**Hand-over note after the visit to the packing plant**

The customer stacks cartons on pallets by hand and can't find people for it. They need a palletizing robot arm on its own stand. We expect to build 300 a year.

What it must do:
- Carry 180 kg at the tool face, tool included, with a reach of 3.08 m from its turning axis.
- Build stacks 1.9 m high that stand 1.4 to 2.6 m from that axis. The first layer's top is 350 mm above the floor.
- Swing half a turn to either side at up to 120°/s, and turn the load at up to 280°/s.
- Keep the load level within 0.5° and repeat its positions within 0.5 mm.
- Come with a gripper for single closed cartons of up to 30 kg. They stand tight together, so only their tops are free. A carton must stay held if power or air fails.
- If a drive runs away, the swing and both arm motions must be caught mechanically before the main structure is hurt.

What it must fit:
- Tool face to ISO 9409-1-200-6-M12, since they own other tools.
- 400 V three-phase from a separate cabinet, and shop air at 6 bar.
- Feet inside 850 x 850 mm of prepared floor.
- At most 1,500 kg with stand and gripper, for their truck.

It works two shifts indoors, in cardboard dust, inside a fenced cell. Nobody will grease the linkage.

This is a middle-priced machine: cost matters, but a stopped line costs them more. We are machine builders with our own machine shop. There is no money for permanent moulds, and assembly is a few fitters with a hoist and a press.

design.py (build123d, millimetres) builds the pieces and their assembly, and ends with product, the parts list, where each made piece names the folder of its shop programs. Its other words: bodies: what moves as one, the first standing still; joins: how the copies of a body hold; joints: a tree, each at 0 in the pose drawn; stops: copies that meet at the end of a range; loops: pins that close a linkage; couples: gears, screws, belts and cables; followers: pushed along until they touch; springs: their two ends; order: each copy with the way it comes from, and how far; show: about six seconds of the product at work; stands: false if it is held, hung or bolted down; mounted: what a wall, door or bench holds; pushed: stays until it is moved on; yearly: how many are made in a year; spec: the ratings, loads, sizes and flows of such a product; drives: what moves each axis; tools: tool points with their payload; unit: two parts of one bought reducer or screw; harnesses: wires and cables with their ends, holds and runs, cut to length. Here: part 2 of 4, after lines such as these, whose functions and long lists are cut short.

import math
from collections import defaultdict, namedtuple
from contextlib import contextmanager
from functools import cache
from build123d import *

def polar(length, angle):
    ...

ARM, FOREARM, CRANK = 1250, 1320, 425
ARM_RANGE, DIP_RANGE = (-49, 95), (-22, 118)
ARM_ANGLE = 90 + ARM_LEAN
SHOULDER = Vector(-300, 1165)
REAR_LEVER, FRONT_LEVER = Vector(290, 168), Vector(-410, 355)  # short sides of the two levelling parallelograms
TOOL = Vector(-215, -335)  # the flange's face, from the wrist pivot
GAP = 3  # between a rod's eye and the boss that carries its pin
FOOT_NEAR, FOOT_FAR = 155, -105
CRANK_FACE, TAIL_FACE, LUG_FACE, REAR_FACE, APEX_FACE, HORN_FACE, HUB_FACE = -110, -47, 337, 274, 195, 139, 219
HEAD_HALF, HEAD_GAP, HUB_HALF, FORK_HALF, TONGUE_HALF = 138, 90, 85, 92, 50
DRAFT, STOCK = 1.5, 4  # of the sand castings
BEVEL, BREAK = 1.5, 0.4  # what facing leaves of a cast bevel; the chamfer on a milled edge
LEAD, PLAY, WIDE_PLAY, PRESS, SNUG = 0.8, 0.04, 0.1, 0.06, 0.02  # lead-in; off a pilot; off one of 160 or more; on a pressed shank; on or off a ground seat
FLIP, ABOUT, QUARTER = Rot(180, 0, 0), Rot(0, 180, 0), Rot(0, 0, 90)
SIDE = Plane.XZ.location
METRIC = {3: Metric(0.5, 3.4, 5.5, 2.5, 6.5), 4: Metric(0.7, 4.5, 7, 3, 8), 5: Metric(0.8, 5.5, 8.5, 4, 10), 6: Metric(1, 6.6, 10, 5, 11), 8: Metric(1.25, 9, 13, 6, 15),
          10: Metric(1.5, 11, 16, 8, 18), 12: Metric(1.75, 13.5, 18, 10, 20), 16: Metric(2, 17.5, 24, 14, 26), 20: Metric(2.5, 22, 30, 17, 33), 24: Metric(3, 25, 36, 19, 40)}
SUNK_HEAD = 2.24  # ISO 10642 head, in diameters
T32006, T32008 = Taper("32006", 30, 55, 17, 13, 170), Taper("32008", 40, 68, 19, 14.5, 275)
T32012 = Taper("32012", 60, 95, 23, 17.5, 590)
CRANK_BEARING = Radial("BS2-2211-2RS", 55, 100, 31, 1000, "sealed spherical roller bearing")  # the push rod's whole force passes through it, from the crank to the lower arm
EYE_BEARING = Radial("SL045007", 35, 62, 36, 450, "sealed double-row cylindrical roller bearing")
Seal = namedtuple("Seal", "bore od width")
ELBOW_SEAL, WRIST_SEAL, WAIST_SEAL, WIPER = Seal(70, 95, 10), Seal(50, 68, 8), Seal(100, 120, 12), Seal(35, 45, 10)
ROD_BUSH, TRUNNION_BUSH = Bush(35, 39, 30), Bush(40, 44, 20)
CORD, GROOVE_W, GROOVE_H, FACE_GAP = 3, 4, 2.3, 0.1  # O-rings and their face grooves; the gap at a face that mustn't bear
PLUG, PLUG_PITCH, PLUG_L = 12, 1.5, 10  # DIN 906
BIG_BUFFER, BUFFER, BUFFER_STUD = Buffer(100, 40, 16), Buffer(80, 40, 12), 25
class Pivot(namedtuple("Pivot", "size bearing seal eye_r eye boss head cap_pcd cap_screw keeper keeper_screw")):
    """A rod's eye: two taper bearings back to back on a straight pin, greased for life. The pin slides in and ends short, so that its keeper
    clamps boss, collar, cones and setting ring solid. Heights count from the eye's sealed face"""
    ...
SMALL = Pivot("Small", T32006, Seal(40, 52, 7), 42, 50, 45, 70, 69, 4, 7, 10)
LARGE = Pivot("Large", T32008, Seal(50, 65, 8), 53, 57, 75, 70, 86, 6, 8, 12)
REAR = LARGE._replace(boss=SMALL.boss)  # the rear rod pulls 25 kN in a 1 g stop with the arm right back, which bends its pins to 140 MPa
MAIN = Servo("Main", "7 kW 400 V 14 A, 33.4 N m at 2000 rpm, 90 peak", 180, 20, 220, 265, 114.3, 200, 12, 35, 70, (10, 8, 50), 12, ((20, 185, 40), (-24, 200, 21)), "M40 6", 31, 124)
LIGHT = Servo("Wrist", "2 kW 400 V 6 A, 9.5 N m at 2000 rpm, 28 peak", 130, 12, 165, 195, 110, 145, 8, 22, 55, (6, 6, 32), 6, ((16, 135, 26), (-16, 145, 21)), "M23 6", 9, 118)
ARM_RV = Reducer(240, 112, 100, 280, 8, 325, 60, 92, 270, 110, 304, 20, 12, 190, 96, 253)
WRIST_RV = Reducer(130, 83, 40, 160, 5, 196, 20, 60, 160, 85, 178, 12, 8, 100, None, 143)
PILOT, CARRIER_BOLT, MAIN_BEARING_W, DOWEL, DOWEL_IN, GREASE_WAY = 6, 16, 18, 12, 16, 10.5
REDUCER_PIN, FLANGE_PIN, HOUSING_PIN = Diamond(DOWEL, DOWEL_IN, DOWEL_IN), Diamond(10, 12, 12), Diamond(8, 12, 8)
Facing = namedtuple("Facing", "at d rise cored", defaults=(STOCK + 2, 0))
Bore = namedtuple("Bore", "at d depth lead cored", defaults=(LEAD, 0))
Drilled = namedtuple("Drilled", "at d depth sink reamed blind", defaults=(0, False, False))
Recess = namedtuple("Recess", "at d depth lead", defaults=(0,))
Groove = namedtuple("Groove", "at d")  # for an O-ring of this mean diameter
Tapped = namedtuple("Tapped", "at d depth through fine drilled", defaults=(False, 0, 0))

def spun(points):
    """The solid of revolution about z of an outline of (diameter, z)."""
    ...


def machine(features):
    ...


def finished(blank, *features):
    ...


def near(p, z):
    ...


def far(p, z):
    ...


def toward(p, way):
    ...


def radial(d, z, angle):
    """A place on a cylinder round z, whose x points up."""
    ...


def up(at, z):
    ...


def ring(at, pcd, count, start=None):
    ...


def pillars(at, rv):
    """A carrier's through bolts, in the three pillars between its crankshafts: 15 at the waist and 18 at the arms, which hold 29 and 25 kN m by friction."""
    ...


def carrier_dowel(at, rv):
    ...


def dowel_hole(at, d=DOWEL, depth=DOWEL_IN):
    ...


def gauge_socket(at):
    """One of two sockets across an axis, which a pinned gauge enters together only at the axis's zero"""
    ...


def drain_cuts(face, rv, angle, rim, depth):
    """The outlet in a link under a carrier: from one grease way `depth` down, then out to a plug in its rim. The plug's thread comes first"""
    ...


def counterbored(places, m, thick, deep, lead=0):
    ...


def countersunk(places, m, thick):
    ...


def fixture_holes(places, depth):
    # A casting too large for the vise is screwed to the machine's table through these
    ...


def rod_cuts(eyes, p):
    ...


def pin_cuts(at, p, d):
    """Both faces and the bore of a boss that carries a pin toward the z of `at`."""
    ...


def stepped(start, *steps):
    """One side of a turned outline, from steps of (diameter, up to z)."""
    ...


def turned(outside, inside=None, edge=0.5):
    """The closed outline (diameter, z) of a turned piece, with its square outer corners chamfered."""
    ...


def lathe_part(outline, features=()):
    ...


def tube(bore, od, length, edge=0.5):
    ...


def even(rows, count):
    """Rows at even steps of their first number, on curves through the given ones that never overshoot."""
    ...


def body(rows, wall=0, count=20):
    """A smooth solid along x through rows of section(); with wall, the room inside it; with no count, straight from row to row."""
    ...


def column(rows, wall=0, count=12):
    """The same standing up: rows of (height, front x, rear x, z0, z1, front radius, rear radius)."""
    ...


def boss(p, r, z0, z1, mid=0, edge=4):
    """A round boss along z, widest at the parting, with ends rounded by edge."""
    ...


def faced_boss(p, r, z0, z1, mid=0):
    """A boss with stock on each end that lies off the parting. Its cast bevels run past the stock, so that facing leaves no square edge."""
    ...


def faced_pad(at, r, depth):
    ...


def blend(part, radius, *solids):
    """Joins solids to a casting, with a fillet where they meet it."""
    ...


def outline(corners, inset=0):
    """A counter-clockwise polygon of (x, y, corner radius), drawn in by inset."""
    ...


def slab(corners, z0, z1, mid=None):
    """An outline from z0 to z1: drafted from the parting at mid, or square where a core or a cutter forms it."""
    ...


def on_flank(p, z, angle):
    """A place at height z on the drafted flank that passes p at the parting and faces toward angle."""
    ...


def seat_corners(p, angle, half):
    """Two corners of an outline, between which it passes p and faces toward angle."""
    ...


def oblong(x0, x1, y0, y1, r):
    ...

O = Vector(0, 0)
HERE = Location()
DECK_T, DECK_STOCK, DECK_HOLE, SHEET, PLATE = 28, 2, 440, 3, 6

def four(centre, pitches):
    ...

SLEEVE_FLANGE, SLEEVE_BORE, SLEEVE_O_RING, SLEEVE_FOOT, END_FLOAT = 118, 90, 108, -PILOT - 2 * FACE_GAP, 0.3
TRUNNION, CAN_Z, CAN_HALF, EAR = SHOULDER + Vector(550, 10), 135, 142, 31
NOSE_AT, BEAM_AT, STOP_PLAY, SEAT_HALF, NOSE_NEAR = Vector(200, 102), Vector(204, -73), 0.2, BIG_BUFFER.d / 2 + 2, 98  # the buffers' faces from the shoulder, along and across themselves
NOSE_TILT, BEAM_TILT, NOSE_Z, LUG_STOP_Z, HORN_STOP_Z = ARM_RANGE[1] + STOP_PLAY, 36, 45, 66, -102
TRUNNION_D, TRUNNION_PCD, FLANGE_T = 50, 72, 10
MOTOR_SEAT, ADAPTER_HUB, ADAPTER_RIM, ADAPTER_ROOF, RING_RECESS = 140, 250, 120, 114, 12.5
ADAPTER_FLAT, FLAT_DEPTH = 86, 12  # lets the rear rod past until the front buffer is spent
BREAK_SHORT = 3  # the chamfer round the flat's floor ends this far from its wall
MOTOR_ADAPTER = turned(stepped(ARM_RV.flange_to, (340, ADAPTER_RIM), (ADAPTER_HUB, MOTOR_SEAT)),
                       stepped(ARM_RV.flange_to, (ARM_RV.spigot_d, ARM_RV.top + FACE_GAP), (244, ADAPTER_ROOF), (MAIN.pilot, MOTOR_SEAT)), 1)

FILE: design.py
ADAPTER_FILLER = near((108, 0), MOTOR_SEAT)
ADAPTER_WALL = MOTOR_SEAT - ADAPTER_ROOF
MOTOR_ADAPTER_CUTS = [*counterbored(ring(near(O, ADAPTER_RIM), ARM_RV.ring_pcd, ARM_RV.ring_count), ARM_RV.ring_screw, ADAPTER_RIM - ARM_RV.flange_to, RING_RECESS, BREAK),
                      Groove(near(O, MOTOR_SEAT), MAIN.o_ring + CORD), *[Tapped(p, MAIN.screw, 18, drilled=21) for p in ring(near(O, MOTOR_SEAT), MAIN.pcd, 4)],
                      Tapped(ADAPTER_FILLER, 10, ADAPTER_WALL, True, 1)]


def make_motor_adapter():
    with BuildPart() as part:
        add(lathe_part(MOTOR_ADAPTER, MOTOR_ADAPTER_CUTS))
        with Locations((0, ADAPTER_FLAT, MOTOR_SEAT)):
            Box(ARM_RV.flange_d, 50, FLAT_DEPTH, align=(Align.CENTER, Align.MIN, Align.MAX), mode=Mode.SUBTRACT)
            Box(ARM_RV.flange_d, BREAK * math.sqrt(2), BREAK * math.sqrt(2), rotation=(45, 0, 0), mode=Mode.SUBTRACT)
        floor = MOTOR_SEAT - FLAT_DEPTH
        rim = spun([(ADAPTER_HUB - 4 * BREAK, floor + BREAK), (ADAPTER_HUB + 2 * BREAK, floor + BREAK), (ADAPTER_HUB + 2 * BREAK, floor - 2 * BREAK)])
        add(rim.split(Plane.ZX.offset(ADAPTER_FLAT + BREAK_SHORT)), mode=Mode.SUBTRACT)
    return part.part


# ---------------------------------------------------------------- lower arm
ARM_ROWS = [(60, -122, 125, -99, 110, 22, 22), (180, -84, 98, -92, 98, 22, 22), (290, -74, 79, -83, 84, 22, 22), (460, -72, 76, -76, 76, 22, 22), (650, -76, 78, -74, 74, 22, 22),
            (820, -74, 84, -79, 79, 20, 20), (910, -70, 92, -96, 96, 16, 16), (1000, -66, 96, -117, 117, 12, 12), (1085, -58, 88, -129, 129, 12, 12),
            (1170, -52, 68, -133, 133, 12, 12), (ARM, -50, 50, -133, 133, 12, 12)]
# The waist twists the arm at every start and stop, so its walls swell inward where they are open: the far wall round the cable exit, and front and back at the root of the fork
ARM_ROOM = [*ARM_ROWS[:2], (260, -76, 83, -84, 87, 22, 22), (330, -73, 78, -68, 81, 22, 22), (460, -72, 76, -64, 76, 22, 22), (610, -75, 77, -62, 74, 22, 22), (680, -76, 78, -74, 74, 22, 22),
            (730, -72, 76, -75, 75, 22, 22), (820, -54, 58, -75, 75, 26, 26), (900, -48, 58, -62, 62, 26, 26)]
ARM_WALL, FOOT_R, FOOT_WALLS, HEAD_R = 13, 160, (22, 34), 57
FOOT_HUB_R, FOOT_HUB_TOP = 68, FOOT_FAR + CRANK_BEARING.width + 4  # inside the far wall, round the crank's support bearing
HEAD_SLOT = [(835, -46, 40), (1080, -HEAD_GAP, 200), (1340, -HEAD_GAP, 5), (1340, HEAD_GAP, 5), (1080, HEAD_GAP, 200), (835, 46, 40)]  # seen from the front
FOOT_SLOT, FOOT_SLOT_Z = [(-190, -270, 30), (40, -270, 20), (5, 190, 20), (-190, 190, 30)], (-48, 40)  # lets the cables in at any lean
FOOT_SLOT_END, FOOT_SLOT_R = Pos(20, 0) * Rot(0, 0, 4.4), 40  # both its ends are round, as the arm's whole moment passes them
CABLE_EXIT = oblong(335, 610, -30, 30, 29)
SPRING_PIN, SPRING_LUG = polar(200, -100), 112  # where the can points; the balancer is at dead centre near upright
SHAFT_PCD, SHAFT_FLANGE = 88, 104
FRONT_LAND = oblong(NOSE_AT.X - SEAT_HALF - 4, NOSE_AT.X + SEAT_HALF + 4, NOSE_AT.Y - 36, NOSE_AT.Y, 4)  # the wall is 36 thick where it meets its buffer
# The spring lug and the crank's horn are drawn as they lie on their buffers, with x along the buffer's face
STRIKER = seat_corners(BEAM_AT, -90, BIG_BUFFER.d / 2)
LUG_TURN, HORN_TURN = Rot(0, 0, BEAM_TILT - 180 - ARM_RANGE[0] + STOP_PLAY), Rot(0, 0, BEAM_TILT - 90 - DIP_RANGE[0] + STOP_PLAY)
LUG_OUTLINE = [(110, BEAM_AT.Y + 2, 3), (STRIKER[1][0] - 2, BEAM_AT.Y + 2, 5), (248, 16, 40), (118, 74, 5)]
LUG_LAND, LUG_LAND_T = (20, SPRING_LUG - 2), 26  # it starts clear of the cables
ARM_PADS = [far((690, 18), -82), far((860, 0), -94)]  # for a clip and a clip post
INNER_PAD = far((378, 12), 10)  # for a clip inside, reached through the cable exit
ARM_BARS, ARM_BOSS = [oblong(x, x + 18, -56, 48, 6) for x in (560, 590)], near((630, 30), 80)
FRONT_BOSSES = [toward((x, y, 0), (0, 1, 0)) for x, y in ((530, 82), (770, 87))]  # for the user's fittings
# The push rod's eyes meet two buffers on the arm's back when the arms are 24 or 156 degrees apart
FOLD_SEATS = [Vector(x, -80) for x in (388, ARM - 388)]
FOLD_STOPS = [on_flank(p, -68, -90) for p in FOLD_SEATS]
ARM_OUTPUT = near(O, FOOT_NEAR)
ARM_DRAIN = drain_cuts(ARM_OUTPUT, ARM_RV, 330, FOOT_R - 3, 17)
ARM_HELD = fixture_holes([at for p, z in (((290, 36), 86), ((290, -32), 86), ((1110, 50), 132), ((1110, -25), 132)) for at in (near(p, z), far(p, -z))], 44)
ARM_CUTS = [Facing(near(O, FOOT_NEAR), 2 * FOOT_R + 4, cored=80), Bore(near(O, FOOT_NEAR), ARM_RV.pilot_d, PILOT + 2, cored=80),
            *[Tapped(p, CARRIER_BOLT, FOOT_WALLS[1], True) for p in pillars(ARM_OUTPUT, ARM_RV)], dowel_hole(carrier_dowel(ARM_OUTPUT, ARM_RV)), *ARM_DRAIN,
            gauge_socket(radial(2 * FOOT_R - 6, FOOT_NEAR - 14, 0)), *[Tapped(at, BUFFER.stud, BUFFER_STUD + 4) for at in FOLD_STOPS], *[Tapped(at, 6, 9) for at in (ARM_BOSS, *FRONT_BOSSES)],
            Facing(far(O, FOOT_FAR), 2 * FOOT_R + 4, cored=80), Bore(far(O, FOOT_FAR), CRANK_BEARING.od + SNUG, CRANK_BEARING.width + 1, cored=80),  # the crank's support bearing floats in this bore
            Facing(near(SPRING_PIN, SPRING_LUG), 74), Bore(near(SPRING_PIN, SPRING_LUG), EYE_BEARING.bore, SPRING_LUG - FOOT_SLOT_Z[1]),
            *[f for at in (near((ARM, 0), HEAD_HALF), far((ARM, 0), -HEAD_HALF)) for f in (Facing(at, 2 * HEAD_R + 4), Bore(at, ELBOW_SEAL.bore, 49))],
            *[Tapped(p, 6, 15) for p in ring(near((ARM, 0), HEAD_HALF), SHAFT_PCD, 6)],
            Facing(ARM_PADS[0], 60), Facing(ARM_PADS[1], 40), Tapped(ARM_PADS[0], 6, 22, True), Tapped(ARM_PADS[1], 6, 13),
            Facing(INNER_PAD, 32), Tapped(INNER_PAD, 6, 13)]


def land(thick):
    """The outline of a block behind the face that meets a buffer of the cross beam."""
    (inner, y, r), (outer, *_) = STRIKER
    return [*STRIKER, (outer, y + thick, r), (inner + 12, y + thick, r)]


@cache
def lower_arm_skin():
    with BuildPart() as part:
        add(body(ARM_ROWS, count=28))
        blend(part, 15, boss(O, FOOT_R, FOOT_FAR - STOCK, FOOT_NEAR + STOCK, edge=8))
        add(faced_boss((ARM, 0), HEAD_R + 3, -HEAD_HALF, HEAD_HALF))
        add(LUG_TURN * slab(LUG_OUTLINE, 0, LUG_LAND[1], 0))
        add([LUG_TURN * slab(land(LUG_LAND_T), *LUG_LAND), slab(FRONT_LAND, NOSE_Z - SEAT_HALF, NOSE_Z + SEAT_HALF)])  # cores form both lands square
        add(faced_pad(near(SPRING_PIN, SPRING_LUG), 34, 30))
        add([slab(bar, 66, 80, 66) for bar in ARM_BARS])
        add([at * boss(O, 10, -12, 0, -12, 2) for at in (ARM_BOSS, *FRONT_BOSSES)])
        add([slab(oblong(p.X - 45, p.X + 45, p.Y, -36, 5), -108, 0, 0) for p in FOLD_SEATS])
        add([faced_pad(at, r, 14) for at, r in zip(ARM_PADS, (27, 18))])
    return part.part


@cache
def lower_arm_core():
    """The room inside the arm, with the prints that run out through its openings."""
    with BuildPart() as part:
        add(body(ARM_ROOM, ARM_WALL, 36))
        add(boss(O, FOOT_R - 16, FOOT_FAR + FOOT_WALLS[0], FOOT_NEAR - FOOT_WALLS[1], edge=12))
        add(boss(O, FOOT_HUB_R, FOOT_FAR, FOOT_HUB_TOP, FOOT_FAR), mode=Mode.SUBTRACT)
        add(boss(O, 46, FOOT_FAR - 40, FOOT_NEAR + 40))
        add(slab(FRONT_LAND, FOOT_FAR, FOOT_NEAR), mode=Mode.SUBTRACT)
        rounded = FOOT_SLOT_END * SIDE * slab(oblong(-2 * FOOT_R, 0, *FOOT_SLOT_Z, FOOT_SLOT_R), -2 * FOOT_R, 2 * FOOT_R)
        add((slab(FOOT_SLOT, *FOOT_SLOT_Z, 0) & rounded) - LUG_TURN * slab(land(LUG_LAND_T), *LUG_LAND))
        add(slab(CABLE_EXIT, -115, 0, 0))
        add(INNER_PAD * boss(O, 15, -70, STOCK, -70, 2), mode=Mode.SUBTRACT)
        add((SIDE * slab(HEAD_SLOT, -150, 150)) & slab(oblong(800, 1335, -110, 130, 10), -100, 100, 0))
    return part.part


def make_lower_arm():
    return finished(lower_arm_skin() - lower_arm_core(), ARM_HELD, ARM_CUTS)


# ---------------------------------------------------------------- crank and push rod
CRANK_MID, CRANK_R = -132, 128
CRANK_ROWS = [(40, -112, 112, -151, -114, 8, 8, CRANK_MID), (200, -72, 72, -151, -114, 8, 8, CRANK_MID), (CRANK, -44, 44, -151, -114, 8, 8, CRANK_MID)]
CRANK_T = FOOT_NEAR + CRANK_FACE
CRANK_HORN, HORN_T = [(80, BEAM_AT.Y + 2, 5), (STRIKER[1][0] - 2, BEAM_AT.Y + 2, 5), (250, 110, 5), (60, 0, 5)], 40  # meets its buffer with the forearm right up
CRANK_OUTPUT = far(O, -FOOT_NEAR)
CRANK_DRAIN = drain_cuts(CRANK_OUTPUT, ARM_RV, 330, CRANK_R, 22)
CRANK_HELD = fixture_holes([near(p, -113) for p in ((180, 50), (180, -85), (320, 0))], 39)
CRANK_CUTS = [Facing(near(O, CRANK_FACE), 2 * CRANK_R + 4), Facing(far(O, -FOOT_NEAR), 2 * CRANK_R + 4), Bore(far(O, -FOOT_NEAR), ARM_RV.pilot_d, CRANK_T),
              *[Tapped(p, CARRIER_BOLT, CRANK_T, True) for p in pillars(CRANK_OUTPUT, ARM_RV)], dowel_hole(carrier_dowel(CRANK_OUTPUT, ARM_RV)), *CRANK_DRAIN,
              gauge_socket(radial(2 * CRANK_R, CRANK_MID - 9, 90)), *pin_cuts(near((CRANK, 0), CRANK_FACE), LARGE, 110)]
CRANK_JOURNAL = turned(stepped(-32, (ARM_RV.pilot_d + 1.5 * PRESS, 0), (110, 3), (63, FOOT_FAR - CRANK_FACE), (CRANK_BEARING.bore + SNUG, FOOT_FAR - CRANK_FACE + CRANK_BEARING.width)), edge=0.6)
PUSH_MID = (CRANK_FACE + TAIL_FACE) / 2
PUSH_ROWS = [(x, y0, y1, -19, 19, 9, 9) for x, y0, y1 in ((0, -48, 46), (60, -101, 21), (190, -198, -58), (285, -231, -113), (380, -243, -135), (560, -251, -142), (830, -252, -132),
                                                           (920, -246, -92), (1010, -220, -66), (1090, -175, -34), (1170, -117, 10), (ARM, -48, 46))]
PUSH_HOLE = (965, -128)


def rod_eyes(length, p):
    """The sealed faces of a rod's two eyes, which open to opposite sides."""
    return [near(O, -p.eye / 2), far((length, 0), p.eye / 2)]


PUSH_ROD_HELD = fixture_holes([near(p, 19) for p in ((90, -55), (ARM - 90, -58))], 38)
PUSH_ROD_CUTS = rod_cuts(rod_eyes(ARM, LARGE), LARGE)


@cache
def crank_casting():
    with BuildPart() as part:
        add(body(CRANK_ROWS, count=8))
        blend(part, 3, faced_boss(O, CRANK_R, -FOOT_NEAR, CRANK_FACE, CRANK_MID), faced_boss((CRANK, 0), 52, CRANK_FACE - LARGE.boss, CRANK_FACE, CRANK_MID))
        add(HORN_TURN * slab(CRANK_HORN, -152, -113, CRANK_MID))
        add(HORN_TURN * slab(land(HORN_T), HORN_STOP_Z - BIG_BUFFER.d / 2, HORN_STOP_Z + BIG_BUFFER.d / 2, CRANK_MID))
    return part.part


def make_crank():
    return finished(crank_casting(), CRANK_HELD, CRANK_CUTS)


def make_crank_journal():
    return lathe_part(CRANK_JOURNAL)


def rod_casting(rows, p, count=56):
    with BuildPart() as part:
        add(body(rows, count=count))
        blend(part, 5, *[faced_boss((x, 0), p.eye_r + 1, -p.eye / 2, p.eye / 2) for x in (0, rows[-1][0])])
    return part.part


@cache
def push_rod_casting():
    with BuildPart() as part:
        add(rod_casting(PUSH_ROWS, LARGE, 30))
        add(near(PUSH_HOLE, 0) * spun([(0, -20), (52, -20), (43, -14), (40, 0), (43, 14), (52, 20), (0, 20)]), mode=Mode.SUBTRACT)  # the lifting eye
    return part.part


def make_push_rod():
    return finished(push_rod_casting(), PUSH_ROD_HELD, PUSH_ROD_CUTS)


# ---------------------------------------------------------------- levelling rods and bracket
def level_rows(length, waist):
    """A rod with a neck and a shoulder at each eye; waist gives its two edges between them."""
    half = [(0, -26, 26), (70, -22, 22), (95, -22, 22), (125, waist[0] - 7, waist[1] + 6), (330, *waist)]
    return [(*row, -17, 17, 10, 10) for row in half + [(length - x, y0, y1) for x, y0, y1 in half[::-1]]]


REAR_ROD_ROWS, TOP_ROD_ROWS = level_rows(ARM, (-16, 21)), level_rows(FOREARM, (-22, 22))
REAR_ROD_CUTS, TOP_ROD_CUTS = rod_cuts(rod_eyes(ARM, REAR), REAR), rod_cuts(rod_eyes(FOREARM, SMALL), SMALL)
REAR_ROD_HELD, TOP_ROD_HELD = (fixture_holes([near((x, 0), 17) for x in (125, length - 125)], 34) for length in (ARM, FOREARM))


def make_rear_rod():
    return finished(rod_casting(REAR_ROD_ROWS, REAR), REAR_ROD_HELD, REAR_ROD_CUTS)


def make_top_rod():
    return finished(rod_casting(TOP_ROD_ROWS, SMALL), TOP_ROD_HELD, TOP_ROD_CUTS)


BRACKET_MID, BRACKET_BACK, WEB = 208, 194, 14
HUB_LOBE, LOBE_R, LOBE_TOP = (48, 54), 28, 270  # a second boss beside the hub
BRACKET_HELD = fixture_holes([near(p, BRACKET_MID + WEB / 2) for p in ((-270, 275), (0, 100), (170, 140))], WEB)
# Its hub runs on a 32012 and a 32008, set well apart against the rear rod's overhang, and is closed like a large eye
HUB_TOP, HUB_CONE, HUB_RELIEF, CAGE_ROOM = near(O, HUB_FACE + LARGE.eye), BRACKET_BACK + ELBOW_SEAL.width + 2, 62, 12
ELBOW_RELIEF, WRIST_RELIEF = 84, 60  # bores behind the cups of a 32012 and a 32008
HUB_CUPS = (HUB_CONE + T32012.width, HUB_FACE + LARGE.middle + LARGE.spacer)  # their shoulders
BRACKET_CUTS = [Facing(far(O, BRACKET_BACK), 130), Bore(far(O, BRACKET_BACK), T32012.od - SNUG, HUB_CUPS[0] - BRACKET_BACK), Bore(far(O, HUB_CUPS[0]), ELBOW_RELIEF, CAGE_ROOM, 0),
                Bore(far(O, HUB_CUPS[0] + CAGE_ROOM), HUB_RELIEF, HUB_CUPS[1] - HUB_CUPS[0] - CAGE_ROOM + 1, 0),
                Facing(HUB_TOP, 130), Bore(HUB_TOP, T32008.od - SNUG, HUB_FACE + LARGE.eye - HUB_CUPS[1]), *[Tapped(p, LARGE.cap_screw, 13) for p in ring(HUB_TOP, LARGE.cap_pcd, 4)],
                *pin_cuts(far(FRONT_LEVER, APEX_FACE), SMALL, 100),
                Facing(near(REAR_LEVER, REAR_FACE), 104), Bore(far(REAR_LEVER, BRACKET_BACK), REAR.head + 2, REAR_FACE - REAR.boss - BRACKET_BACK),
                Bore(far(REAR_LEVER, REAR_FACE - REAR.boss), REAR.bearing.bore, REAR.boss)]


def rib(a, b, start, end):
    """A rib of the bracket from a to b; start and end give its two edges and its height there."""
    rows = [(x, y0, y1, BRACKET_BACK + 2, z, 8, 8, BRACKET_MID) for x, (y0, y1, z) in ((0, start), ((b - a).length, end))]
    return Plane(a, x_dir=b - a, z_dir=(0, 0, 1)).location * body(rows, count=2)


@cache
def bracket_casting():
    with BuildPart() as part:
        add(slab([(0, -30, 10), (REAR_LEVER.X, REAR_LEVER.Y, 3), (FRONT_LEVER.X, FRONT_LEVER.Y, 3), (FRONT_LEVER.X - 10, FRONT_LEVER.Y - 14, 3)], BRACKET_MID - WEB / 2, BRACKET_MID + WEB / 2, BRACKET_MID))
        add(rib(FRONT_LEVER, REAR_LEVER, (-12, 26, 230), (-12, 26, 270)))
        add(rib(FRONT_LEVER, O, (-36, -4, 224), (-54, -14, 268)))
        add(rib(O, REAR_LEVER, (-44, -18, 262), (-30, 4, 250)))
        add(faced_boss(O, 63, BRACKET_BACK, HUB_FACE + LARGE.eye, BRACKET_MID))
        add(faced_boss(FRONT_LEVER, 46, APEX_FACE, APEX_FACE + SMALL.boss, BRACKET_MID))
        add([boss(REAR_LEVER, 50, BRACKET_BACK, BRACKET_MID, BRACKET_MID), faced_boss(REAR_LEVER, 50, BRACKET_MID, REAR_FACE, BRACKET_MID)])
        fillet(part.faces().filter_by(lambda f: f.normal_at().Z > 0.999).sort_by(SortBy.AREA)[-1].edges(), 6)  # round the web
        add(boss(HUB_LOBE, LOBE_R, BRACKET_MID, LOBE_TOP, BRACKET_MID))
    return part.part


def make_bracket():
    return finished(bracket_casting(), BRACKET_HELD, BRACKET_CUTS)


# ---------------------------------------------------------------- forearm
BEAM_ROWS = [(-FOREARM, -62, 62, -87, 87, 12, 12), (-1200, -68, 66, -84, 84, 14, 14), (-1100, -62, 70, -69, 69, 16, 16), (-1000, -54, 78, -59, 59, 18, 18),
             (-850, -44, 92, -56, 56, 18, 18), (-550, -22, 120, -57, 57, 18, 18), (-250, -4, 150, -59, 59, 18, 18), (-190, 0, 154, -59, 59, 18, 18)]
ROOT_ROWS = [(-240, -10, 163, -64, 64, 12, 12), (-170, -12, 171, -73, 73, 12, 12), (-90, -28, 175, -80, 80, 12, 12), (0, -52, 172, -80, 80, 12, 12), (100, -54, 154, -66, 66, 12, 12),
             (200, -50, 124, -42, 42, 12, 12), (325, -45, 82, -28, 25, 10, 10), (CRANK, -44, 46, -28, 22, 10, 10)]
ROOT_COLLAR = [(-222, -100, 5), (500, -100, 5), (500, 250, 5), (-232, 250, 5)]
FOREARM_ROOM = [(-1220, -66, 65, -58, 58, 14, 14), (-1100, -62, 70, -60, 60, 16, 16), *BEAM_ROWS[3:7], (-170, -6, 164, -68, 68, 14, 14), (-90, 0, 174, -78, 78, 14, 14),
                (0, 5, 171, -78, 78, 14, 14), (100, -30, 152, -63, 63, 14, 14), (200, -44, 121, -39, 39, 14, 14), (300, -42, 87, -28, 26, 14, 14)]
FOREARM_WALL, HUB_R, FORK_R, FORK_GAP = 10, 66, 68, TONGUE_HALF + 4
ELBOW_CUP, WRIST_CUP = 50, 22  # shoulders of the cups, from the middle
CORE_HOLES = (-960, -340)
FOREARM_PADS, FOREARM_PAD_R = [far((-400, 62), -64), far((-700, 22), -64), far((-980, -2), -66)], (18, 27, 18)  # clip post, clip, clip post
FOREARM_BOSSES, ROOT_PAD = [near((-170, 50), 80), *[near((90 - FOREARM, y), 91) for y in (-20, 20)]], oblong(-185, -125, 70, 110, 5)  # on the near side, for the user's fittings
FOREARM_HELD = fixture_holes([at for p, z in (((-1120, 0), 74), ((-280, 70), 60), ((200, 40), 44)) for at in (near(p, z), far(p, -z))], 28)
FOREARM_CUTS = [*[f for at in (near(O, HUB_HALF), far(O, -HUB_HALF))
                  for f in (Facing(at, 2 * HUB_R + 4), Bore(at, T32012.od - SNUG, HUB_HALF - ELBOW_CUP), Bore(up(at, ELBOW_CUP - HUB_HALF), ELBOW_RELIEF, ELBOW_CUP, 0))],
                *[Facing(at, 2 * FORK_R + 4) for at in (near((-FOREARM, 0), FORK_HALF), far((-FOREARM, 0), -FORK_HALF))],
                Bore(far((-FOREARM, 0), -FORK_HALF), WRIST_SEAL.bore, FORK_HALF - FORK_GAP), *[Tapped(p, 6, 15) for p in ring(far((-FOREARM, 0), -FORK_HALF), SHAFT_PCD, 6)],
                Bore(near((-FOREARM, 0), FORK_HALF), T32008.od, 12), Bore(near((-FOREARM, 0), FORK_HALF - 12), WRIST_SEAL.bore, FORK_HALF - 12 - FORK_GAP),
                *[Tapped(p, LARGE.cap_screw, 13) for p in ring(near((-FOREARM, 0), FORK_HALF), LARGE.cap_pcd, 4)],
                *pin_cuts(far((CRANK, 0), TAIL_FACE), LARGE, 110),
                *[Facing(at, 60) for at in FOREARM_PADS], *[Tapped(at, 6, 20, True) for at in FOREARM_PADS], *[Tapped(at, 6, 12) for at in FOREARM_BOSSES]]


@cache
def forearm_skin():
    with BuildPart() as part:
        add(body(ROOT_ROWS))
        add(slab(ROOT_COLLAR, -100, 100, 0), mode=Mode.INTERSECT)
        blend(part, 4, body(BEAM_ROWS, count=24))
        add(faced_boss(O, HUB_R, -HUB_HALF, HUB_HALF))
        add(faced_boss((-FOREARM, 0), FORK_R, -FORK_HALF, FORK_HALF))
        add(faced_boss((CRANK, 0), 52, TAIL_FACE, TAIL_FACE + LARGE.boss))
        add([faced_pad(at, r, 12) for at, r in zip(FOREARM_PADS, FOREARM_PAD_R)])
        add([slab(ROOT_PAD, 66, 81, 66), *[at * boss(O, 9, -12, 0, -12, 2) for at in FOREARM_BOSSES]])
    return part.part


@cache
def forearm_core():
    with BuildPart() as part:
        add(body(FOREARM_ROOM, FOREARM_WALL, 36))
        Cylinder(HUB_R - 6, 2 * HUB_HALF, mode=Mode.SUBTRACT)
        add(slab(oblong(-FOREARM - 110, -FOREARM + 135, -100, 100, 10), -FORK_GAP, FORK_GAP, 0))
        for x in CORE_HOLES:
            add(column([(y, x - 38, x + 38, -24, 24, 20, 20) for y in (-100, 20)], count=2) & slab(oblong(x - 50, x + 50, -95, 40, 5), -30, 30, 0))
    return part.part


def make_forearm():
    return finished(forearm_skin() - forearm_core(), FOREARM_HELD, FOREARM_CUTS)


# ---------------------------------------------------------------- wrist
POT_Y, POT_TOP, POT_R = -170, -112, 116
OUTPUT_Y = TOOL.Y + 40  # the wrist reducer's output face
NOSE_TOP, NOSE_SPIGOT = POT_TOP + 2 - OUTPUT_Y, 160
# The shield that rises round the motor into the horn: height, thickness, then x and z of five points from front to rear
SHIELD = [(POT_Y + BEVEL, 20, -329, 5, -296, 82, -215, 115, -143, 92, -100, 40), (-110, 20, -329, 5, -296, 82, -215, 115, -115, 90, -26, 38), (-50, 20, -329, 5, -296, 82, -215, 115, -130, 102, -62, 74),
          (10, 20, -332, 12, -297, 83, -215, 115, -145, 112, -84, 102), (70, 20, -346, 34, -302, 89, -217, 115, -140, 115, -62, 111), (125, 21, -386, 72, -318, 100, -235, 115, -168, 116, -102, 113),
          (215, 25, -428, 104, -378, 112, -325, 116, -272, 116, -222, 115), (298, 32, -438, 115, -415, 116, -390, 116, -365, 116, -340, 116), (355, 34, -432, 116, -421, 116, -410, 116, -399, 116, -388, 116)]
SHIELD_FOOT = (POT_Y - STOCK, SHIELD[0][1] - 2 * (BEVEL + STOCK), *SHIELD[0][2:])  # bevelled past its stock
TONGUE = [(-150, -166, 5), (-85, -166, 20), (112, -24, 66), (-20, 98, 62), (-135, -118, 10)]
TONGUE_POCKET = [(-125, -151, 4), (-89, -151, 8), (88, -23, 51), (-35, 38, 20), (-125, -131, 4)]  # open to the far side
FORK_SWEEP = [(-54, -60, 76), (330, -215, 5), (330, 330, 5), (-261, 330, 5)]
WRIST_PADS = [far((-140, -150), -122), far((-258, -148), -122)]  # for the last clip and the ejector
POT = toward((TOOL.X, POT_Y, 0), (0, -1, 0))
SHIELD_PADS, PAD_PITCH = [near((-256, y), 133) for y in (100, 170)], 28  # tapped bars, by which it is also held on the mill
NAME_PAD = oblong(TOOL.X - 40, TOOL.X + 45, -95, -60, 5)  # a low flat on the shield
EJECTOR_PITCH = 22

WRIST_CUTS = [Facing(POT, 2 * POT_R + 30, cored=146), Bore(POT, NOSE_SPIGOT, POT_TOP - POT_Y, cored=146), *[Tapped(p, WRIST_RV.ring_screw, 18) for p in ring(POT, WRIST_RV.ring_pcd, WRIST_RV.ring_count)],
              *[f for at in (near(O, TONGUE_HALF), far(O, -TONGUE_HALF))
                for f in (Facing(at, 116), Bore(at, T32008.od - SNUG, TONGUE_HALF - WRIST_CUP), Bore(up(at, WRIST_CUP - TONGUE_HALF), WRIST_RELIEF, WRIST_CUP, 0))],
              *pin_cuts(near(FRONT_LEVER, HORN_FACE), SMALL, 96), *[Facing(at, 48) for at in WRIST_PADS], Tapped(WRIST_PADS[0], 6, 13),
              *[Tapped(p, 4, 12) for p in ring(WRIST_PADS[1], EJECTOR_PITCH, 2, 45)]]
WRIST_HELD = [Tapped(p, 8, 38, True) for at in SHIELD_PADS for p in ring(at, PAD_PITCH, 2, 0)] + fixture_holes([near((-6, -76), TONGUE_HALF - 2)], 26)


def shield_line(y, *xz):
    return Edge.make_spline([Vector(x, y, z) for x, z in zip(xz[::2], xz[1::2])])


def shield_section(y, thick, *xz):
    """A curved wall with round edges."""
    line, spots = shield_line(y, *xz), [k / 8 for k in range(9)]
    outer, inner = ([line @ t + (line % t).cross(Vector(0, way * thick / 2, 0)) for t in spots] for way in (1, -1))
    tips = line @ 0 - (line % 0) * thick / 2, line @ 1 + (line % 1) * thick / 2
    return Wire([Edge.make_spline(outer, parameters=spots), Edge.make_three_point_arc(outer[-1], tips[1], inner[-1]),
                 Edge.make_spline(inner[::-1], parameters=spots), Edge.make_three_point_arc(inner[0], tips[0], outer[0])])


@cache
def wrist_casting():
    with BuildPart() as part:
        add(Solid.make_loft([shield_section(*row) for row in even(SHIELD, 22)]))
        add(Solid.make_loft([shield_section(*row) for row in (SHIELD_FOOT, SHIELD[0])], ruled=True))
        add(slab(FORK_SWEEP, 0, FORK_HALF + 5), mode=Mode.SUBTRACT)
        add(slab(TONGUE, 2 - TONGUE_HALF, TONGUE_HALF - 2, 0))
        add(slab(TONGUE_POCKET, -TONGUE_HALF, 24, -TONGUE_HALF), mode=Mode.SUBTRACT)
        add(POT * spun([(0, STOCK + 1), (2 * (POT_R - BEVEL - STOCK - 1), STOCK + 1), (2 * POT_R, -BEVEL), (2 * POT_R, -46), (2 * POT_R - 14, -53), (NOSE_SPIGOT - 10, POT_Y - POT_TOP), (0, POT_Y - POT_TOP)]))
        add(faced_boss(O, 55, -TONGUE_HALF, TONGUE_HALF))
        add(faced_boss(FRONT_LEVER, 45, HORN_FACE - SMALL.boss, HORN_FACE, HORN_FACE - 20))
        add([faced_pad(at, 19, 80) for at in WRIST_PADS])
        add([at * slab(oblong(-24, 24, -10, 10, 4), -20, 0, -20) for at in SHIELD_PADS])
        add(slab(NAME_PAD, 112, 127, 112))
        add(POT * spun([(0, -24), (NOSE_SPIGOT - 10, -24), (NOSE_SPIGOT + 16, -30), (NOSE_SPIGOT + 16, -40), (NOSE_SPIGOT - 10, -46), (0, -46)]), mode=Mode.SUBTRACT)  # relief in the bore
    return part.part


def make_wrist_housing():
    return finished(wrist_casting(), WRIST_HELD, WRIST_CUTS)


# Heights of the nose and the tool flange count from the wrist reducer's output face.
WRIST_NOSE = turned(stepped(WRIST_RV.flange_to, (WRIST_RV.flange_d, POT_Y - OUTPUT_Y), (NOSE_SPIGOT - WIDE_PLAY, NOSE_TOP)),
                    stepped(WRIST_RV.flange_to, (WRIST_RV.spigot_d, WRIST_RV.top + FACE_GAP), (LIGHT.pilot - 10, NOSE_TOP - 8), (LIGHT.pilot, NOSE_TOP)), 1)
NOSE_FILLER, WRIST_DRAIN = radial(WRIST_RV.flange_d, 102, 30), far(O, -PILOT)  # the drain is in the middle of the carrier, inside the tool flange
WRIST_NOSE_CUTS = [*[Drilled(p, METRIC[WRIST_RV.ring_screw].clear, POT_Y - OUTPUT_Y - WRIST_RV.flange_to) for p in ring(far(O, WRIST_RV.flange_to), WRIST_RV.ring_pcd, WRIST_RV.ring_count)],
                   Groove(near(O, NOSE_TOP), LIGHT.o_ring + CORD), *[Tapped(p, LIGHT.screw, 16) for p in ring(near(O, NOSE_TOP), LIGHT.pcd, 4)]]
WRIST_NOSE_JIG = [Tapped(NOSE_FILLER, 10, 10, fine=1), Drilled(NOSE_FILLER, 6.6, 50)]
TOOL_D, TOOL_T, TOOL_H, TOOL_PCD, TOOL_RECESS = 230, 18, OUTPUT_Y - TOOL.Y, 200, 125  # ISO 9409-1-200-6-M12
TOOL_CAVITY, AIR_Z, AIR_WAY = 70, -11, 6  # the vacuum's way through the flange
TOOL_FLANGE = turned(stepped(-TOOL_H, (TOOL_D, TOOL_T - TOOL_H), (WRIST_RV.carrier_d, 0)), stepped(-TOOL_H, (TOOL_RECESS, 8 - TOOL_H), (TOOL_CAVITY, -4), (WRIST_RV.pilot_d, 0)), 1)
TOOL_DOWEL = near((WRIST_RV.bolt_pcd / 2, 0), 0)
TOOL_FLANGE_CUTS = [*[Tapped(p, 12, TOOL_T, True) for p in ring(far(O, -TOOL_H), TOOL_PCD, 6)], Drilled(far((TOOL_PCD / 2, 0), -TOOL_H), 12, TOOL_T, reamed=True),
                    *counterbored(ring(far(O, 8 - TOOL_H), WRIST_RV.bolt_pcd, 6), 10, TOOL_H - 8, 11), Drilled(up(TOOL_DOWEL, 8 - TOOL_H) * FLIP, FLANGE_PIN.d, TOOL_H - 8, reamed=True)]
TOOL_FLANGE_JIG = [Drilled(radial(WRIST_RV.carrier_d, AIR_Z, a), AIR_WAY, (WRIST_RV.carrier_d - TOOL_CAVITY) / 2 + 1) for a in (60, 180, 300)] + [gauge_socket(radial(TOOL_D, TOOL_T / 2 - TOOL_H, 60))]

# The swivel ring stands still round the flange's hardened and ground hub
RING_FOOT, RING_BODY, RING_BORE = TOOL_T - TOOL_H + 0.5, 163, WRIST_RV.carrier_d + 0.4
GLIDE_RING, RING_SEALS = Seal(WRIST_RV.carrier_d, 137.5, 3.15), (AIR_Z - 7, AIR_Z + 7)
SWIVEL_RING = turned(stepped(RING_FOOT, (RING_BODY, 0), (WRIST_RV.flange_d, WRIST_RV.flange_from)), stepped(RING_FOOT, (RING_BORE, WRIST_RV.case_from - 1), (WRIST_RV.case_d, WRIST_RV.flange_from)), LEAD)
RING_GROOVES = [(140, AIR_Z, AIR_WAY), *[(GLIDE_RING.od, z, GLIDE_RING.width) for z in RING_SEALS]]  # diameter, middle, width
RING_PORT = radial(RING_BODY, AIR_Z, 90)
RING_CUTS = [Drilled(p, METRIC[WRIST_RV.ring_screw].clear, WRIST_RV.flange_from) for p in ring(near(O, WRIST_RV.flange_from), WRIST_RV.ring_pcd, WRIST_RV.ring_count)]
RING_JIG = [Drilled(RING_PORT, 6.6, 12.5, blind=True), Tapped(RING_PORT, 10, 8, fine=1, drilled=9.6), gauge_socket(radial(WRIST_RV.flange_d, 10, 60))]


def make_wrist_nose():
    return lathe_part(WRIST_NOSE, WRIST_NOSE_CUTS + WRIST_NOSE_JIG)


def make_tool_flange():
    return lathe_part(TOOL_FLANGE, TOOL_FLANGE_CUTS + TOOL_FLANGE_JIG)


def make_swivel_ring():
    with BuildPart() as part:
        add(lathe_part(SWIVEL_RING, RING_CUTS + RING_JIG))
        for d, z, width in RING_GROOVES:
            with Locations((0, 0, z)):
                Cylinder(d / 2, width, mode=Mode.SUBTRACT)
    return part.part


# ---------------------------------------------------------------- carton gripper
# Four cups, rated 600 N each at -60 kPa, hold a 30 kg carton twice over in the fastest swing, which asks 1100 N. Heights count from the plate's top
GRIP_W, GRIP_L, GRIP_T, CHANNEL_W, CHANNEL_H, CENTRING = 260, 370, 20, 20, 9, 4
GRIPPER = oblong(-GRIP_W / 2, GRIP_W / 2, -GRIP_L / 2, GRIP_L / 2, 30)
CUP_D, CUP_H, CUP_REACH, CUP_ANGLES, CUP_THREAD, CUP_PITCH, CUP_STUD = 150, 65, 165, (60, 120, 240, 300), 16.66, 1.337, 9.5  # G 3/8
CUPS = [near(polar(CUP_REACH, a), -GRIP_T) for a in CUP_ANGLES]
GRIP_BOLTS, GRIP_DOWEL = ring(HERE, TOOL_PCD, 6), near((TOOL_PCD / 2, 0), 0)
LID_SCREWS = four((0, 0), (GRIP_W - 34, GRIP_L - 40)) + four((0, 0), (GRIP_W - 34, 190)) + four((0, 0), (80, GRIP_L - 40))
GRIP_PLATE_CUTS = [Bore(HERE, TOOL_RECESS, CENTRING), *[Drilled(p, METRIC[12].clear, GRIP_T) for p in GRIP_BOLTS], Drilled(GRIP_DOWEL, 12, GRIP_T, reamed=True),
                   *[Tapped(near(p, 0), 4, 11) for p in LID_SCREWS], *[Tapped(up(p, GRIP_T - CHANNEL_H), CUP_THREAD, GRIP_T - CHANNEL_H, True, CUP_PITCH) for p in CUPS]]
LID_CUTS = countersunk([near(p, SHEET) for p in LID_SCREWS], 4, SHEET)
CENTRING_RING = tube(TOOL_RECESS - 10, TOOL_RECESS - PLAY, CENTRING + SHEET + 7.8, LEAD)


def make_gripper_plate():
    with BuildPart() as part:
        add(slab(GRIPPER, -GRIP_T, 0))
        chamfer(part.edges().group_by(Axis.Z)[0], BREAK)
        with BuildSketch():
            for angle in CUP_ANGLES[:2]:
                SlotCenterToCenter(2 * CUP_REACH, CHANNEL_W, rotation=angle)
        extrude(amount=-CHANNEL_H, mode=Mode.SUBTRACT)
        machine(GRIP_PLATE_CUTS)
    return part.part


def make_gripper_lid():
    with BuildPart() as part:
        add(slab(GRIPPER, 0, SHEET))
        chamfer(part.edges().group_by(Axis.Z)[-1], BREAK)
        with BuildSketch():
            Circle(TOOL_RECESS / 2 + 0.2)
            with Locations(*GRIP_BOLTS, GRIP_DOWEL):
                Circle(METRIC[12].clear / 2)
        extrude(amount=SHEET, mode=Mode.SUBTRACT)
        machine(LID_CUTS)
    return part.part


def make_centring_ring():
    return lathe_part(CENTRING_RING)


# ---------------------------------------------------------------- pivots
RING_WALLS, BELLY, GUIDED = 6, 28, 0.6  # a setting ring or tube passes inside the cages, and lies at most 0.35 off centre, which the lead-in of its pin lifts


def pin_outline(p):
    back = -GAP - p.boss
    return turned(stepped(back - p.head_t, (p.head, back), (p.bearing.bore - SNUG, p.outer - p.short)), edge=LEAD)


def pin_thread(p, z=0):
    return [Tapped(near(O, z + p.outer - p.short), p.keeper_screw, 2 * p.keeper_screw + 2)]


def collar_outline(p):
    return tube(p.bearing.bore, p.seal.bore, GAP + p.inner)


def spacer_outline(p):
    """Stands between two cups. Its thin web, clear of both cages, keeps the setting ring in line until the pin is in."""
    rim, web = p.bearing.od - 7, p.bearing.bore + RING_WALLS + GUIDED
    return turned(stepped(0, (p.bearing.od - 0.1, p.spacer)), stepped(0, (rim, p.cage), (web, p.cage + p.web), (rim, p.spacer)), 0.3)


def setting_ring(b):
    """Stands between two cones. It is ground in steps of 0.02 about its nominal length, and chosen on the bench for 0.03 of preload."""
    return tube(b.bore + 0.2, b.bore + RING_WALLS, Pivot.spacer, 0.3)


def setting_tube(b, cup, relief):
    """A long setting ring, whose belly lies in the hub's bore and keeps it in line until the shaft is in."""
    end = b.bore + RING_WALLS
    return turned(stepped(0, (end, cup - BELLY / 2), (relief - GUIDED, cup + BELLY / 2), (end, 2 * cup)), stepped(0, (b.bore + 0.2, 2 * cup)))


def keeper_outline(p):
    clear, head = METRIC[p.keeper_screw].clear, SUNK_HEAD * p.keeper_screw
    return turned(stepped(0, (p.seal.bore - 1, p.keeper)), [(clear, 0), (clear, p.keeper - (head - clear) / 2), (head, p.keeper)])


def cap_outline(p):
    cup, top = p.middle + p.spacer + p.bearing.cup + END_FLOAT, p.eye + p.lid
    return turned(stepped(cup, (p.bearing.od - 2 * PLAY, p.eye), (2 * p.eye_r - 2, top)), stepped(cup, (p.seal.od, p.roof), (0, top)), 0.4)


def cap_holes(p):
    return countersunk(ring(near(O, p.eye + p.lid), p.cap_pcd, 4), p.cap_screw, p.lid)


def make_small_pin():
    return lathe_part(pin_outline(SMALL), pin_thread(SMALL))


def make_small_collar():
    return lathe_part(collar_outline(SMALL))


def make_small_spacer():
    return lathe_part(spacer_outline(SMALL))


def make_small_setting_ring():
    return lathe_part(setting_ring(SMALL.bearing))


def make_small_keeper():
    return lathe_part(keeper_outline(SMALL))


def make_small_cap():
    return lathe_part(cap_outline(SMALL), cap_holes(SMALL))


def make_large_pin():
    return lathe_part(pin_outline(LARGE), pin_thread(LARGE))


def make_rear_pin():
    return lathe_part(pin_outline(REAR), pin_thread(REAR))


def make_large_collar():
    return lathe_part(collar_outline(LARGE))


def make_large_spacer():
    return lathe_part(spacer_outline(LARGE))


def make_large_setting_ring():
    return lathe_part(setting_ring(LARGE.bearing))


def make_large_keeper():
    return lathe_part(keeper_outline(LARGE))


def make_large_cap():
    return lathe_part(cap_outline(LARGE), cap_holes(LARGE))


def fork_journal(seal, cone, ear, end):
    """The outside of a shaft or sleeve from a cone outward: a land for the seal, then a light press in the fork's ear."""
    return stepped(cone, (seal.bore - PLAY, ear - 2)) + stepped(ear, (seal.bore + SNUG, end))


def flanged(journal):
    """A shaft's flange and journal, on the far side."""
    face = -journal[-1][1]
    return stepped(face - FLANGE_T, (SHAFT_FLANGE, face)) + [(d, -z) for d, z in journal[::-1]]


# Each shaft is drawn into one ear by its flange screws. The cones slide on; the nut or keeper draws the sleeve into the other ear and clamps them on their setting tube.
# The elbow shaft has its thread on the far side, and is solid where the bracket overhangs: 125 MPa in a 1 g stop with the arm right back.
ELBOW_CONE, WRIST_CONE, WRIST_END = ELBOW_CUP + T32012.width, WRIST_CUP + T32008.width, FORK_HALF - LARGE.eye + LARGE.outer
NUT_AT, NUT_D, NUT_W, NUT_PITCH = HEAD_HALF + 5, 80, 13, 2
THREAD_END = NUT_AT + NUT_W + 2
HUB_NECK = HUB_CUPS[1] - 8
ELBOW_SHAFT = turned(stepped(-THREAD_END, (T32012.bore, 7 - NUT_AT)) + stepped(8 - NUT_AT, (T32012.bore - SNUG, ELBOW_CONE)) + fork_journal(ELBOW_SEAL, ELBOW_CONE, HEAD_GAP, HEAD_HALF)
                     + stepped(HEAD_HALF, (SHAFT_FLANGE, HEAD_HALF + FLANGE_T), (ELBOW_SEAL.bore - PLAY, HUB_CONE), (T32012.bore - SNUG, HUB_CUPS[0] - 1))
                     + [(T32012.bore - 1, HUB_CUPS[0] - 0.5), (T32008.bore + 2, HUB_NECK)] + stepped(HUB_NECK, (T32008.bore - SNUG, HUB_FACE + LARGE.outer - LARGE.short)), edge=LEAD)
ELBOW_SHAFT_CUTS = countersunk(ring(near(O, HEAD_HALF + FLANGE_T), SHAFT_PCD, 6), 6, FLANGE_T) + pin_thread(LARGE, HUB_FACE)
ELBOW_SLEEVE = turned(fork_journal(ELBOW_SEAL, ELBOW_CONE, HEAD_GAP, NUT_AT), stepped(ELBOW_CONE, (T32012.bore, NUT_AT)), LEAD)
WRIST_SHAFT = turned(flanged(fork_journal(WRIST_SEAL, WRIST_CONE, FORK_GAP, FORK_HALF)) + stepped(-WRIST_CONE, (T32008.bore - SNUG, WRIST_END - LARGE.short)), edge=LEAD)
WRIST_SHAFT_CUTS = countersunk(ring(far(O, -FORK_HALF - FLANGE_T), SHAFT_PCD, 6), 6, FLANGE_T) + pin_thread(LARGE, FORK_HALF - LARGE.eye)
WRIST_SLEEVE = turned(fork_journal(WRIST_SEAL, WRIST_CONE, FORK_GAP, WRIST_END), stepped(WRIST_CONE, (T32008.bore, WRIST_END)), LEAD)
ELBOW_TUBE, WRIST_TUBE = setting_tube(T32012, ELBOW_CUP, ELBOW_RELIEF), setting_tube(T32008, WRIST_CUP, WRIST_RELIEF)
BRACKET_TUBE = turned(stepped(HUB_CUPS[0], (T32012.bore + RING_WALLS, HUB_CUPS[0] + CAGE_ROOM - 2), (HUB_RELIEF - GUIDED, HUB_CUPS[1] - 4), (T32008.bore + RING_WALLS, HUB_CUPS[1])),
                      stepped(HUB_CUPS[0], (T32012.bore + 0.2, HUB_CUPS[0] + 1)) + stepped(HUB_NECK + 2, (T32008.bore + 0.2, HUB_CUPS[1])), 0.3)


def make_elbow_setting_tube():
    return lathe_part(ELBOW_TUBE)


def make_wrist_setting_tube():
    return lathe_part(WRIST_TUBE)


def make_bracket_setting_tube():
    return lathe_part(BRACKET_TUBE)


def make_elbow_shaft():
    return lathe_part(ELBOW_SHAFT, ELBOW_SHAFT_CUTS)


def make_elbow_sleeve():
    return lathe_part(ELBOW_SLEEVE)


def make_wrist_shaft():
    return lathe_part(WRIST_SHAFT, WRIST_SHAFT_CUTS)


def make_wrist_sleeve():
    return lathe_part(WRIST_SLEEVE)


# ---------------------------------------------------------------- spring balancer
CAN_FRONT, CAN_REAR, CAN_D, CAN_BORE, CAN_RIM, CAN_PCD, CAN_PILOT, SPRING_SEAT, GUIDE_L = -279, 215, 258, 236, 268, 252, 240, -260, 80
ALONG = Rot(0, 90, 0)
SPINE = [(-190, 122, 4), (186, 122, 4), (180, 188, 14), (-70, 182, 60)]
EYE_R, EYE_T, EYE_L, STUD, STUD_PITCH, STUD_L, ROD_L, PISTON_T, PISTON_D, ROD_NUT = 39, 35, 68, 20, 1.5, 22, 466, 18, 235, 24
ROD_END = ROD_L + PISTON_T + 31
Coil = namedtuple("Coil", "wire outer coils free")
# Ground bar with ground ends, shot peened and preset; the middle one is left-handed. Together 26 N/mm: 6.6 kN at dead centre, 12.3 kN and 2.4 kN m with the arm 5 degrees below level, 49 short of solid.
# They are long and soft for fatigue: with the curvature factor the whole range strokes them by 290 to 305 MPa, up to 660, and a reach to 80 degrees by 220 to 230.
COILS = OUTER_SPRING, MIDDLE_SPRING, INNER_SPRING = Coil(18, 228, 8, 680), Coil(14, 184, 10, 710), Coil(11, 148, 12, 690)
SPIGOTS, SPIGOT_H = [coil.outer - 2 * coil.wire - 2 for coil in COILS], 5  # steps on can and piston that centre both ends of each spring
# The rod runs in two bushes behind a wiper, and the piston on a guide band in the honed barrel.
BAND, BARREL_END, BARREL_CAST = Seal(CAN_BORE - 3, CAN_BORE, 9.7), -58, CAN_BORE - 6  # the groove for 1.5 guide tape
BUSH_DEPTHS = (GUIDE_L - ROD_BUSH.length, WIPER.width + 1)
ROD_D = ROD_BUSH.bore - 2 * PLAY  # before its chrome
SPRING_EYE = SHOULDER + SPRING_PIN.rotate(Axis.Z, ARM_ANGLE)
ROD_AT = EYE_L - (TRUNNION - SPRING_EYE).length
SPRING_L = ROD_AT + ROD_L - SPRING_SEAT
FITTED = {coil: SPRING_L - 2 * k * SPIGOT_H for k, coil in enumerate(COILS)}
CAN_MOUTH, CAN_NOSE = ALONG * near(O, CAN_REAR), ALONG * far(O, CAN_FRONT)
CAN_PORT = Rot(-35, 0, 0) * near((-55, 0), CAN_D / 2 + 5)  # greases the barrel
GUIDE_PORT = toward((CAN_FRONT - 6, 71, 0), polar(1, 135))  # greases the gap between the bushes
GUIDE_RIB = [*seat_corners(GUIDE_PORT.position, 135, 11), (CAN_FRONT + 8, 42, 1), (CAN_FRONT + 8, 82, 1)]
CAN_CUTS = [*[f for at in (near(O, CAN_HALF), far(O, -CAN_HALF)) for f in (Facing(at, 100), Bore(at, TRUNNION_BUSH.od, TRUNNION_BUSH.length))],
            Facing(CAN_MOUTH, CAN_RIM + 4, 10, CAN_BORE - 10), Bore(CAN_MOUTH, CAN_PILOT, 9, cored=BARREL_CAST - 4), *[Tapped(p, 6, 15) for p in ring(CAN_MOUTH, CAN_PCD, 6)],
            Facing(CAN_NOSE, 108), Bore(CAN_NOSE, WIPER.od, WIPER.width), Bore(up(CAN_NOSE, -WIPER.width), ROD_BUSH.od, GUIDE_L - WIPER.width, 0)]
BARREL = Bore(up(CAN_MOUTH, -9), CAN_BORE, CAN_REAR - 9 - BARREL_END, 0, BARREL_CAST)
CAN_JIG = [Tapped(CAN_PORT, 10, 17, True, 1), Tapped(GUIDE_PORT, 10, 8, fine=1), Drilled(GUIDE_PORT, 8.5, 78)]
CAN_COVER = turned(stepped(-8, (CAN_PILOT - 0.1, 0), (CAN_RIM, 14)) + [(234, 14), (222, 26), (170, 34)], stepped(-8, (200, 23), (0, 34)), 1)
JACK = near(O, 34)  # a screw in place of this plug pushes the rod out, to pin or unpin the eye without load
CAN_COVER_CUTS = [*counterbored(ring(near(O, 14), CAN_PCD, 6), 6, 14, 6), Tapped(JACK, PLUG, 11, True, PLUG_PITCH)]
BALANCER_ROD = turned(stepped(-STUD_L, (STUD, 0), (ROD_D, ROD_L), (ROD_NUT, ROD_END)), edge=1.5)
ROD_TOMMY = [Drilled(radial(ROD_D, ROD_L - 30, 0), 10, ROD_D)]  # a bar in it holds the rod while the eye is tightened
PISTON_FRONT = -len(COILS) * SPIGOT_H
PISTON = turned(stepped(PISTON_FRONT, *[(d, -k * SPIGOT_H) for k, d in enumerate(SPIGOTS)][::-1], (PISTON_D, PISTON_T)), stepped(PISTON_FRONT, (40, 0), (ROD_NUT + 0.2, PISTON_T)), 1)
PISTON_VENTS = [Drilled(p, 12, PISTON_T - PISTON_FRONT) for p in ring(near(O, PISTON_T), 80, 6)]
ROD_EYE_BORE = [Bore(near(O, EYE_T / 2), EYE_BEARING.od - SNUG, EYE_T)]
ROD_EYE_THREAD = [Tapped(ALONG * near(O, EYE_L), STUD, STUD_L + 3, fine=STUD_PITCH, drilled=STUD_L + 6), Recess(ALONG * near(O, EYE_L), STUD + 1, 4)]
ROD_EYE = [(-EYE_R, -EYE_R, EYE_R - 1), (8, -EYE_R, 40), (EYE_L, -27, 2), (EYE_L, 27, 2), (8, EYE_R, 40), (-EYE_R, EYE_R, EYE_R - 1)]
EYE_FACES, PIN_END = (CAN_Z - EYE_BEARING.width / 2, CAN_Z + EYE_BEARING.width / 2), FOOT_SLOT_Z[1] + 3
BALANCER_PIN = turned(stepped(PIN_END, (EYE_BEARING.bore - SNUG, EYE_FACES[1]), (44, EYE_FACES[1] + 4)))
BALANCER_PIN_CUTS = [Tapped(far(O, PIN_END), LARGE.keeper_screw, 26)]
BALANCER_COLLAR = tube(EYE_BEARING.bore + 0.2, 44, EYE_FACES[0] - SPRING_LUG)
TRUNNION_PIN = turned(stepped(1 - EAR - GAP - TRUNNION_BUSH.length, (TRUNNION_BUSH.bore - PLAY, 0.2 - EAR - GAP), (TRUNNION_D - PLAY, 0), (88, FLANGE_T)), edge=LEAD)
TRUNNION_FILLER = near(O, FLANGE_T - 7)  # sunk, since the push rod passes over the far one
TRUNNION_PIN_CUTS = [*counterbored(ring(near(O, FLANGE_T), TRUNNION_PCD, 4), 6, FLANGE_T, 6), Recess(near(O, FLANGE_T), 18, 7)]
TRUNNION_PIN_JIG = [Tapped(TRUNNION_FILLER, 10, 8, fine=1), Drilled(TRUNNION_FILLER, 6.6, EAR + GAP + TRUNNION_BUSH.length + 3)]


@cache
def can_skin():
    with BuildPart() as part:
        add(ALONG * Rot(0, 0, -45) * spun([(0, CAN_FRONT - STOCK - 1), (90, CAN_FRONT - STOCK + 1), (110, CAN_FRONT + 2), (CAN_D - 24, CAN_FRONT + 6), (CAN_D, CAN_FRONT + 18), (CAN_D, CAN_REAR - 50),
                                           (CAN_RIM, CAN_REAR - 32), (CAN_RIM, CAN_REAR + STOCK), (0, CAN_REAR + 2 * STOCK)]))
        blend(part, 8, boss(O, 46, -CAN_HALF - STOCK, CAN_HALF + STOCK))
        add([slab(SPINE, -14, 14, 0), slab(GUIDE_RIB, -11, 11, 0)])
        loft([CAN_PORT * Pos(0, 0, z) * Face(outline(oblong(-w, w, -h, h, w - 1))) for z, w, h in ((-14, 26, 44), (0, 12, 28))])
    return part.part


def can_core():
    guide, high = CAN_FRONT + GUIDE_L, SPRING_SEAT + len(COILS) * SPIGOT_H
    steps = [(d - less, SPRING_SEAT + (k + rise) * SPIGOT_H) for k, d in enumerate(SPIGOTS) for less, rise in ((1, 0), (3, 1))]
    return ALONG * Rot(0, 0, -45) * spun([(0, guide), (66, guide), (76, high + 6), (88, high), *steps[::-1], (CAN_BORE - 8, SPRING_SEAT), (CAN_BORE + 2, SPRING_SEAT + 5), (CAN_BORE + 2, BARREL_END),
                                          (BARREL_CAST, BARREL_END + 8), (BARREL_CAST, CAN_REAR + 200), (0, CAN_REAR + 210)])


def make_balancer_can():
    return finished(can_skin() - can_core(), CAN_CUTS, [BARREL], CAN_JIG)


def make_balancer_cover():
    return lathe_part(CAN_COVER, CAN_COVER_CUTS)


def make_balancer_rod():
    return lathe_part(BALANCER_ROD, ROD_TOMMY)


def make_balancer_piston():
    with BuildPart() as part:
        add(lathe_part(PISTON, PISTON_VENTS))
        add(sleeve(BAND.bore, BAND.od, (PISTON_T - BAND.width) / 2, (PISTON_T + BAND.width) / 2), mode=Mode.SUBTRACT)
    return part.part


def make_balancer_eye():
    return finished(slab(ROD_EYE, -EYE_T / 2, EYE_T / 2), ROD_EYE_BORE, ROD_EYE_THREAD)


def make_balancer_pin():
    return lathe_part(BALANCER_PIN, BALANCER_PIN_CUTS)


def make_balancer_collar():
    return lathe_part(BALANCER_COLLAR)


def make_trunnion_pin():
    return lathe_part(TRUNNION_PIN, TRUNNION_PIN_CUTS + TRUNNION_PIN_JIG)


def sleeve(bore, od, z0, z1):
    return lathe_part([(od, z0), (od, z1), (bore, z1), (bore, z0)])


def coil_spring(coil):
    return sleeve(coil.outer - 2 * coil.wire, coil.outer, 0, FITTED[coil])


def make_outer_spring():
    return coil_spring(OUTER_SPRING)


def make_middle_spring():
    return coil_spring(MIDDLE_SPRING)


def make_inner_spring():
    return coil_spring(INNER_SPRING)


# ---------------------------------------------------------------- cable stay over the waist sleeve
CLIP_D, CLIP_WALL, CLIP_LEG, CLIP_W = 28, 2.8, 2.2, 15
CLIP_EYE = Vector(-CLIP_D / 2 - 9, 0, CLIP_D / 2 + CLIP_WALL)  # the middle of a clip's loop, from its screw
STAY_Y, STAY_LEFT, STAY_RIGHT, TRUNK_CLAMP = -CLIP_EYE.Z, -110, -60, 160
TIE_AT, TIE_BAR = 122, 10  # the foot ends in a bar, to which the looms are tied on both sides of their plugs
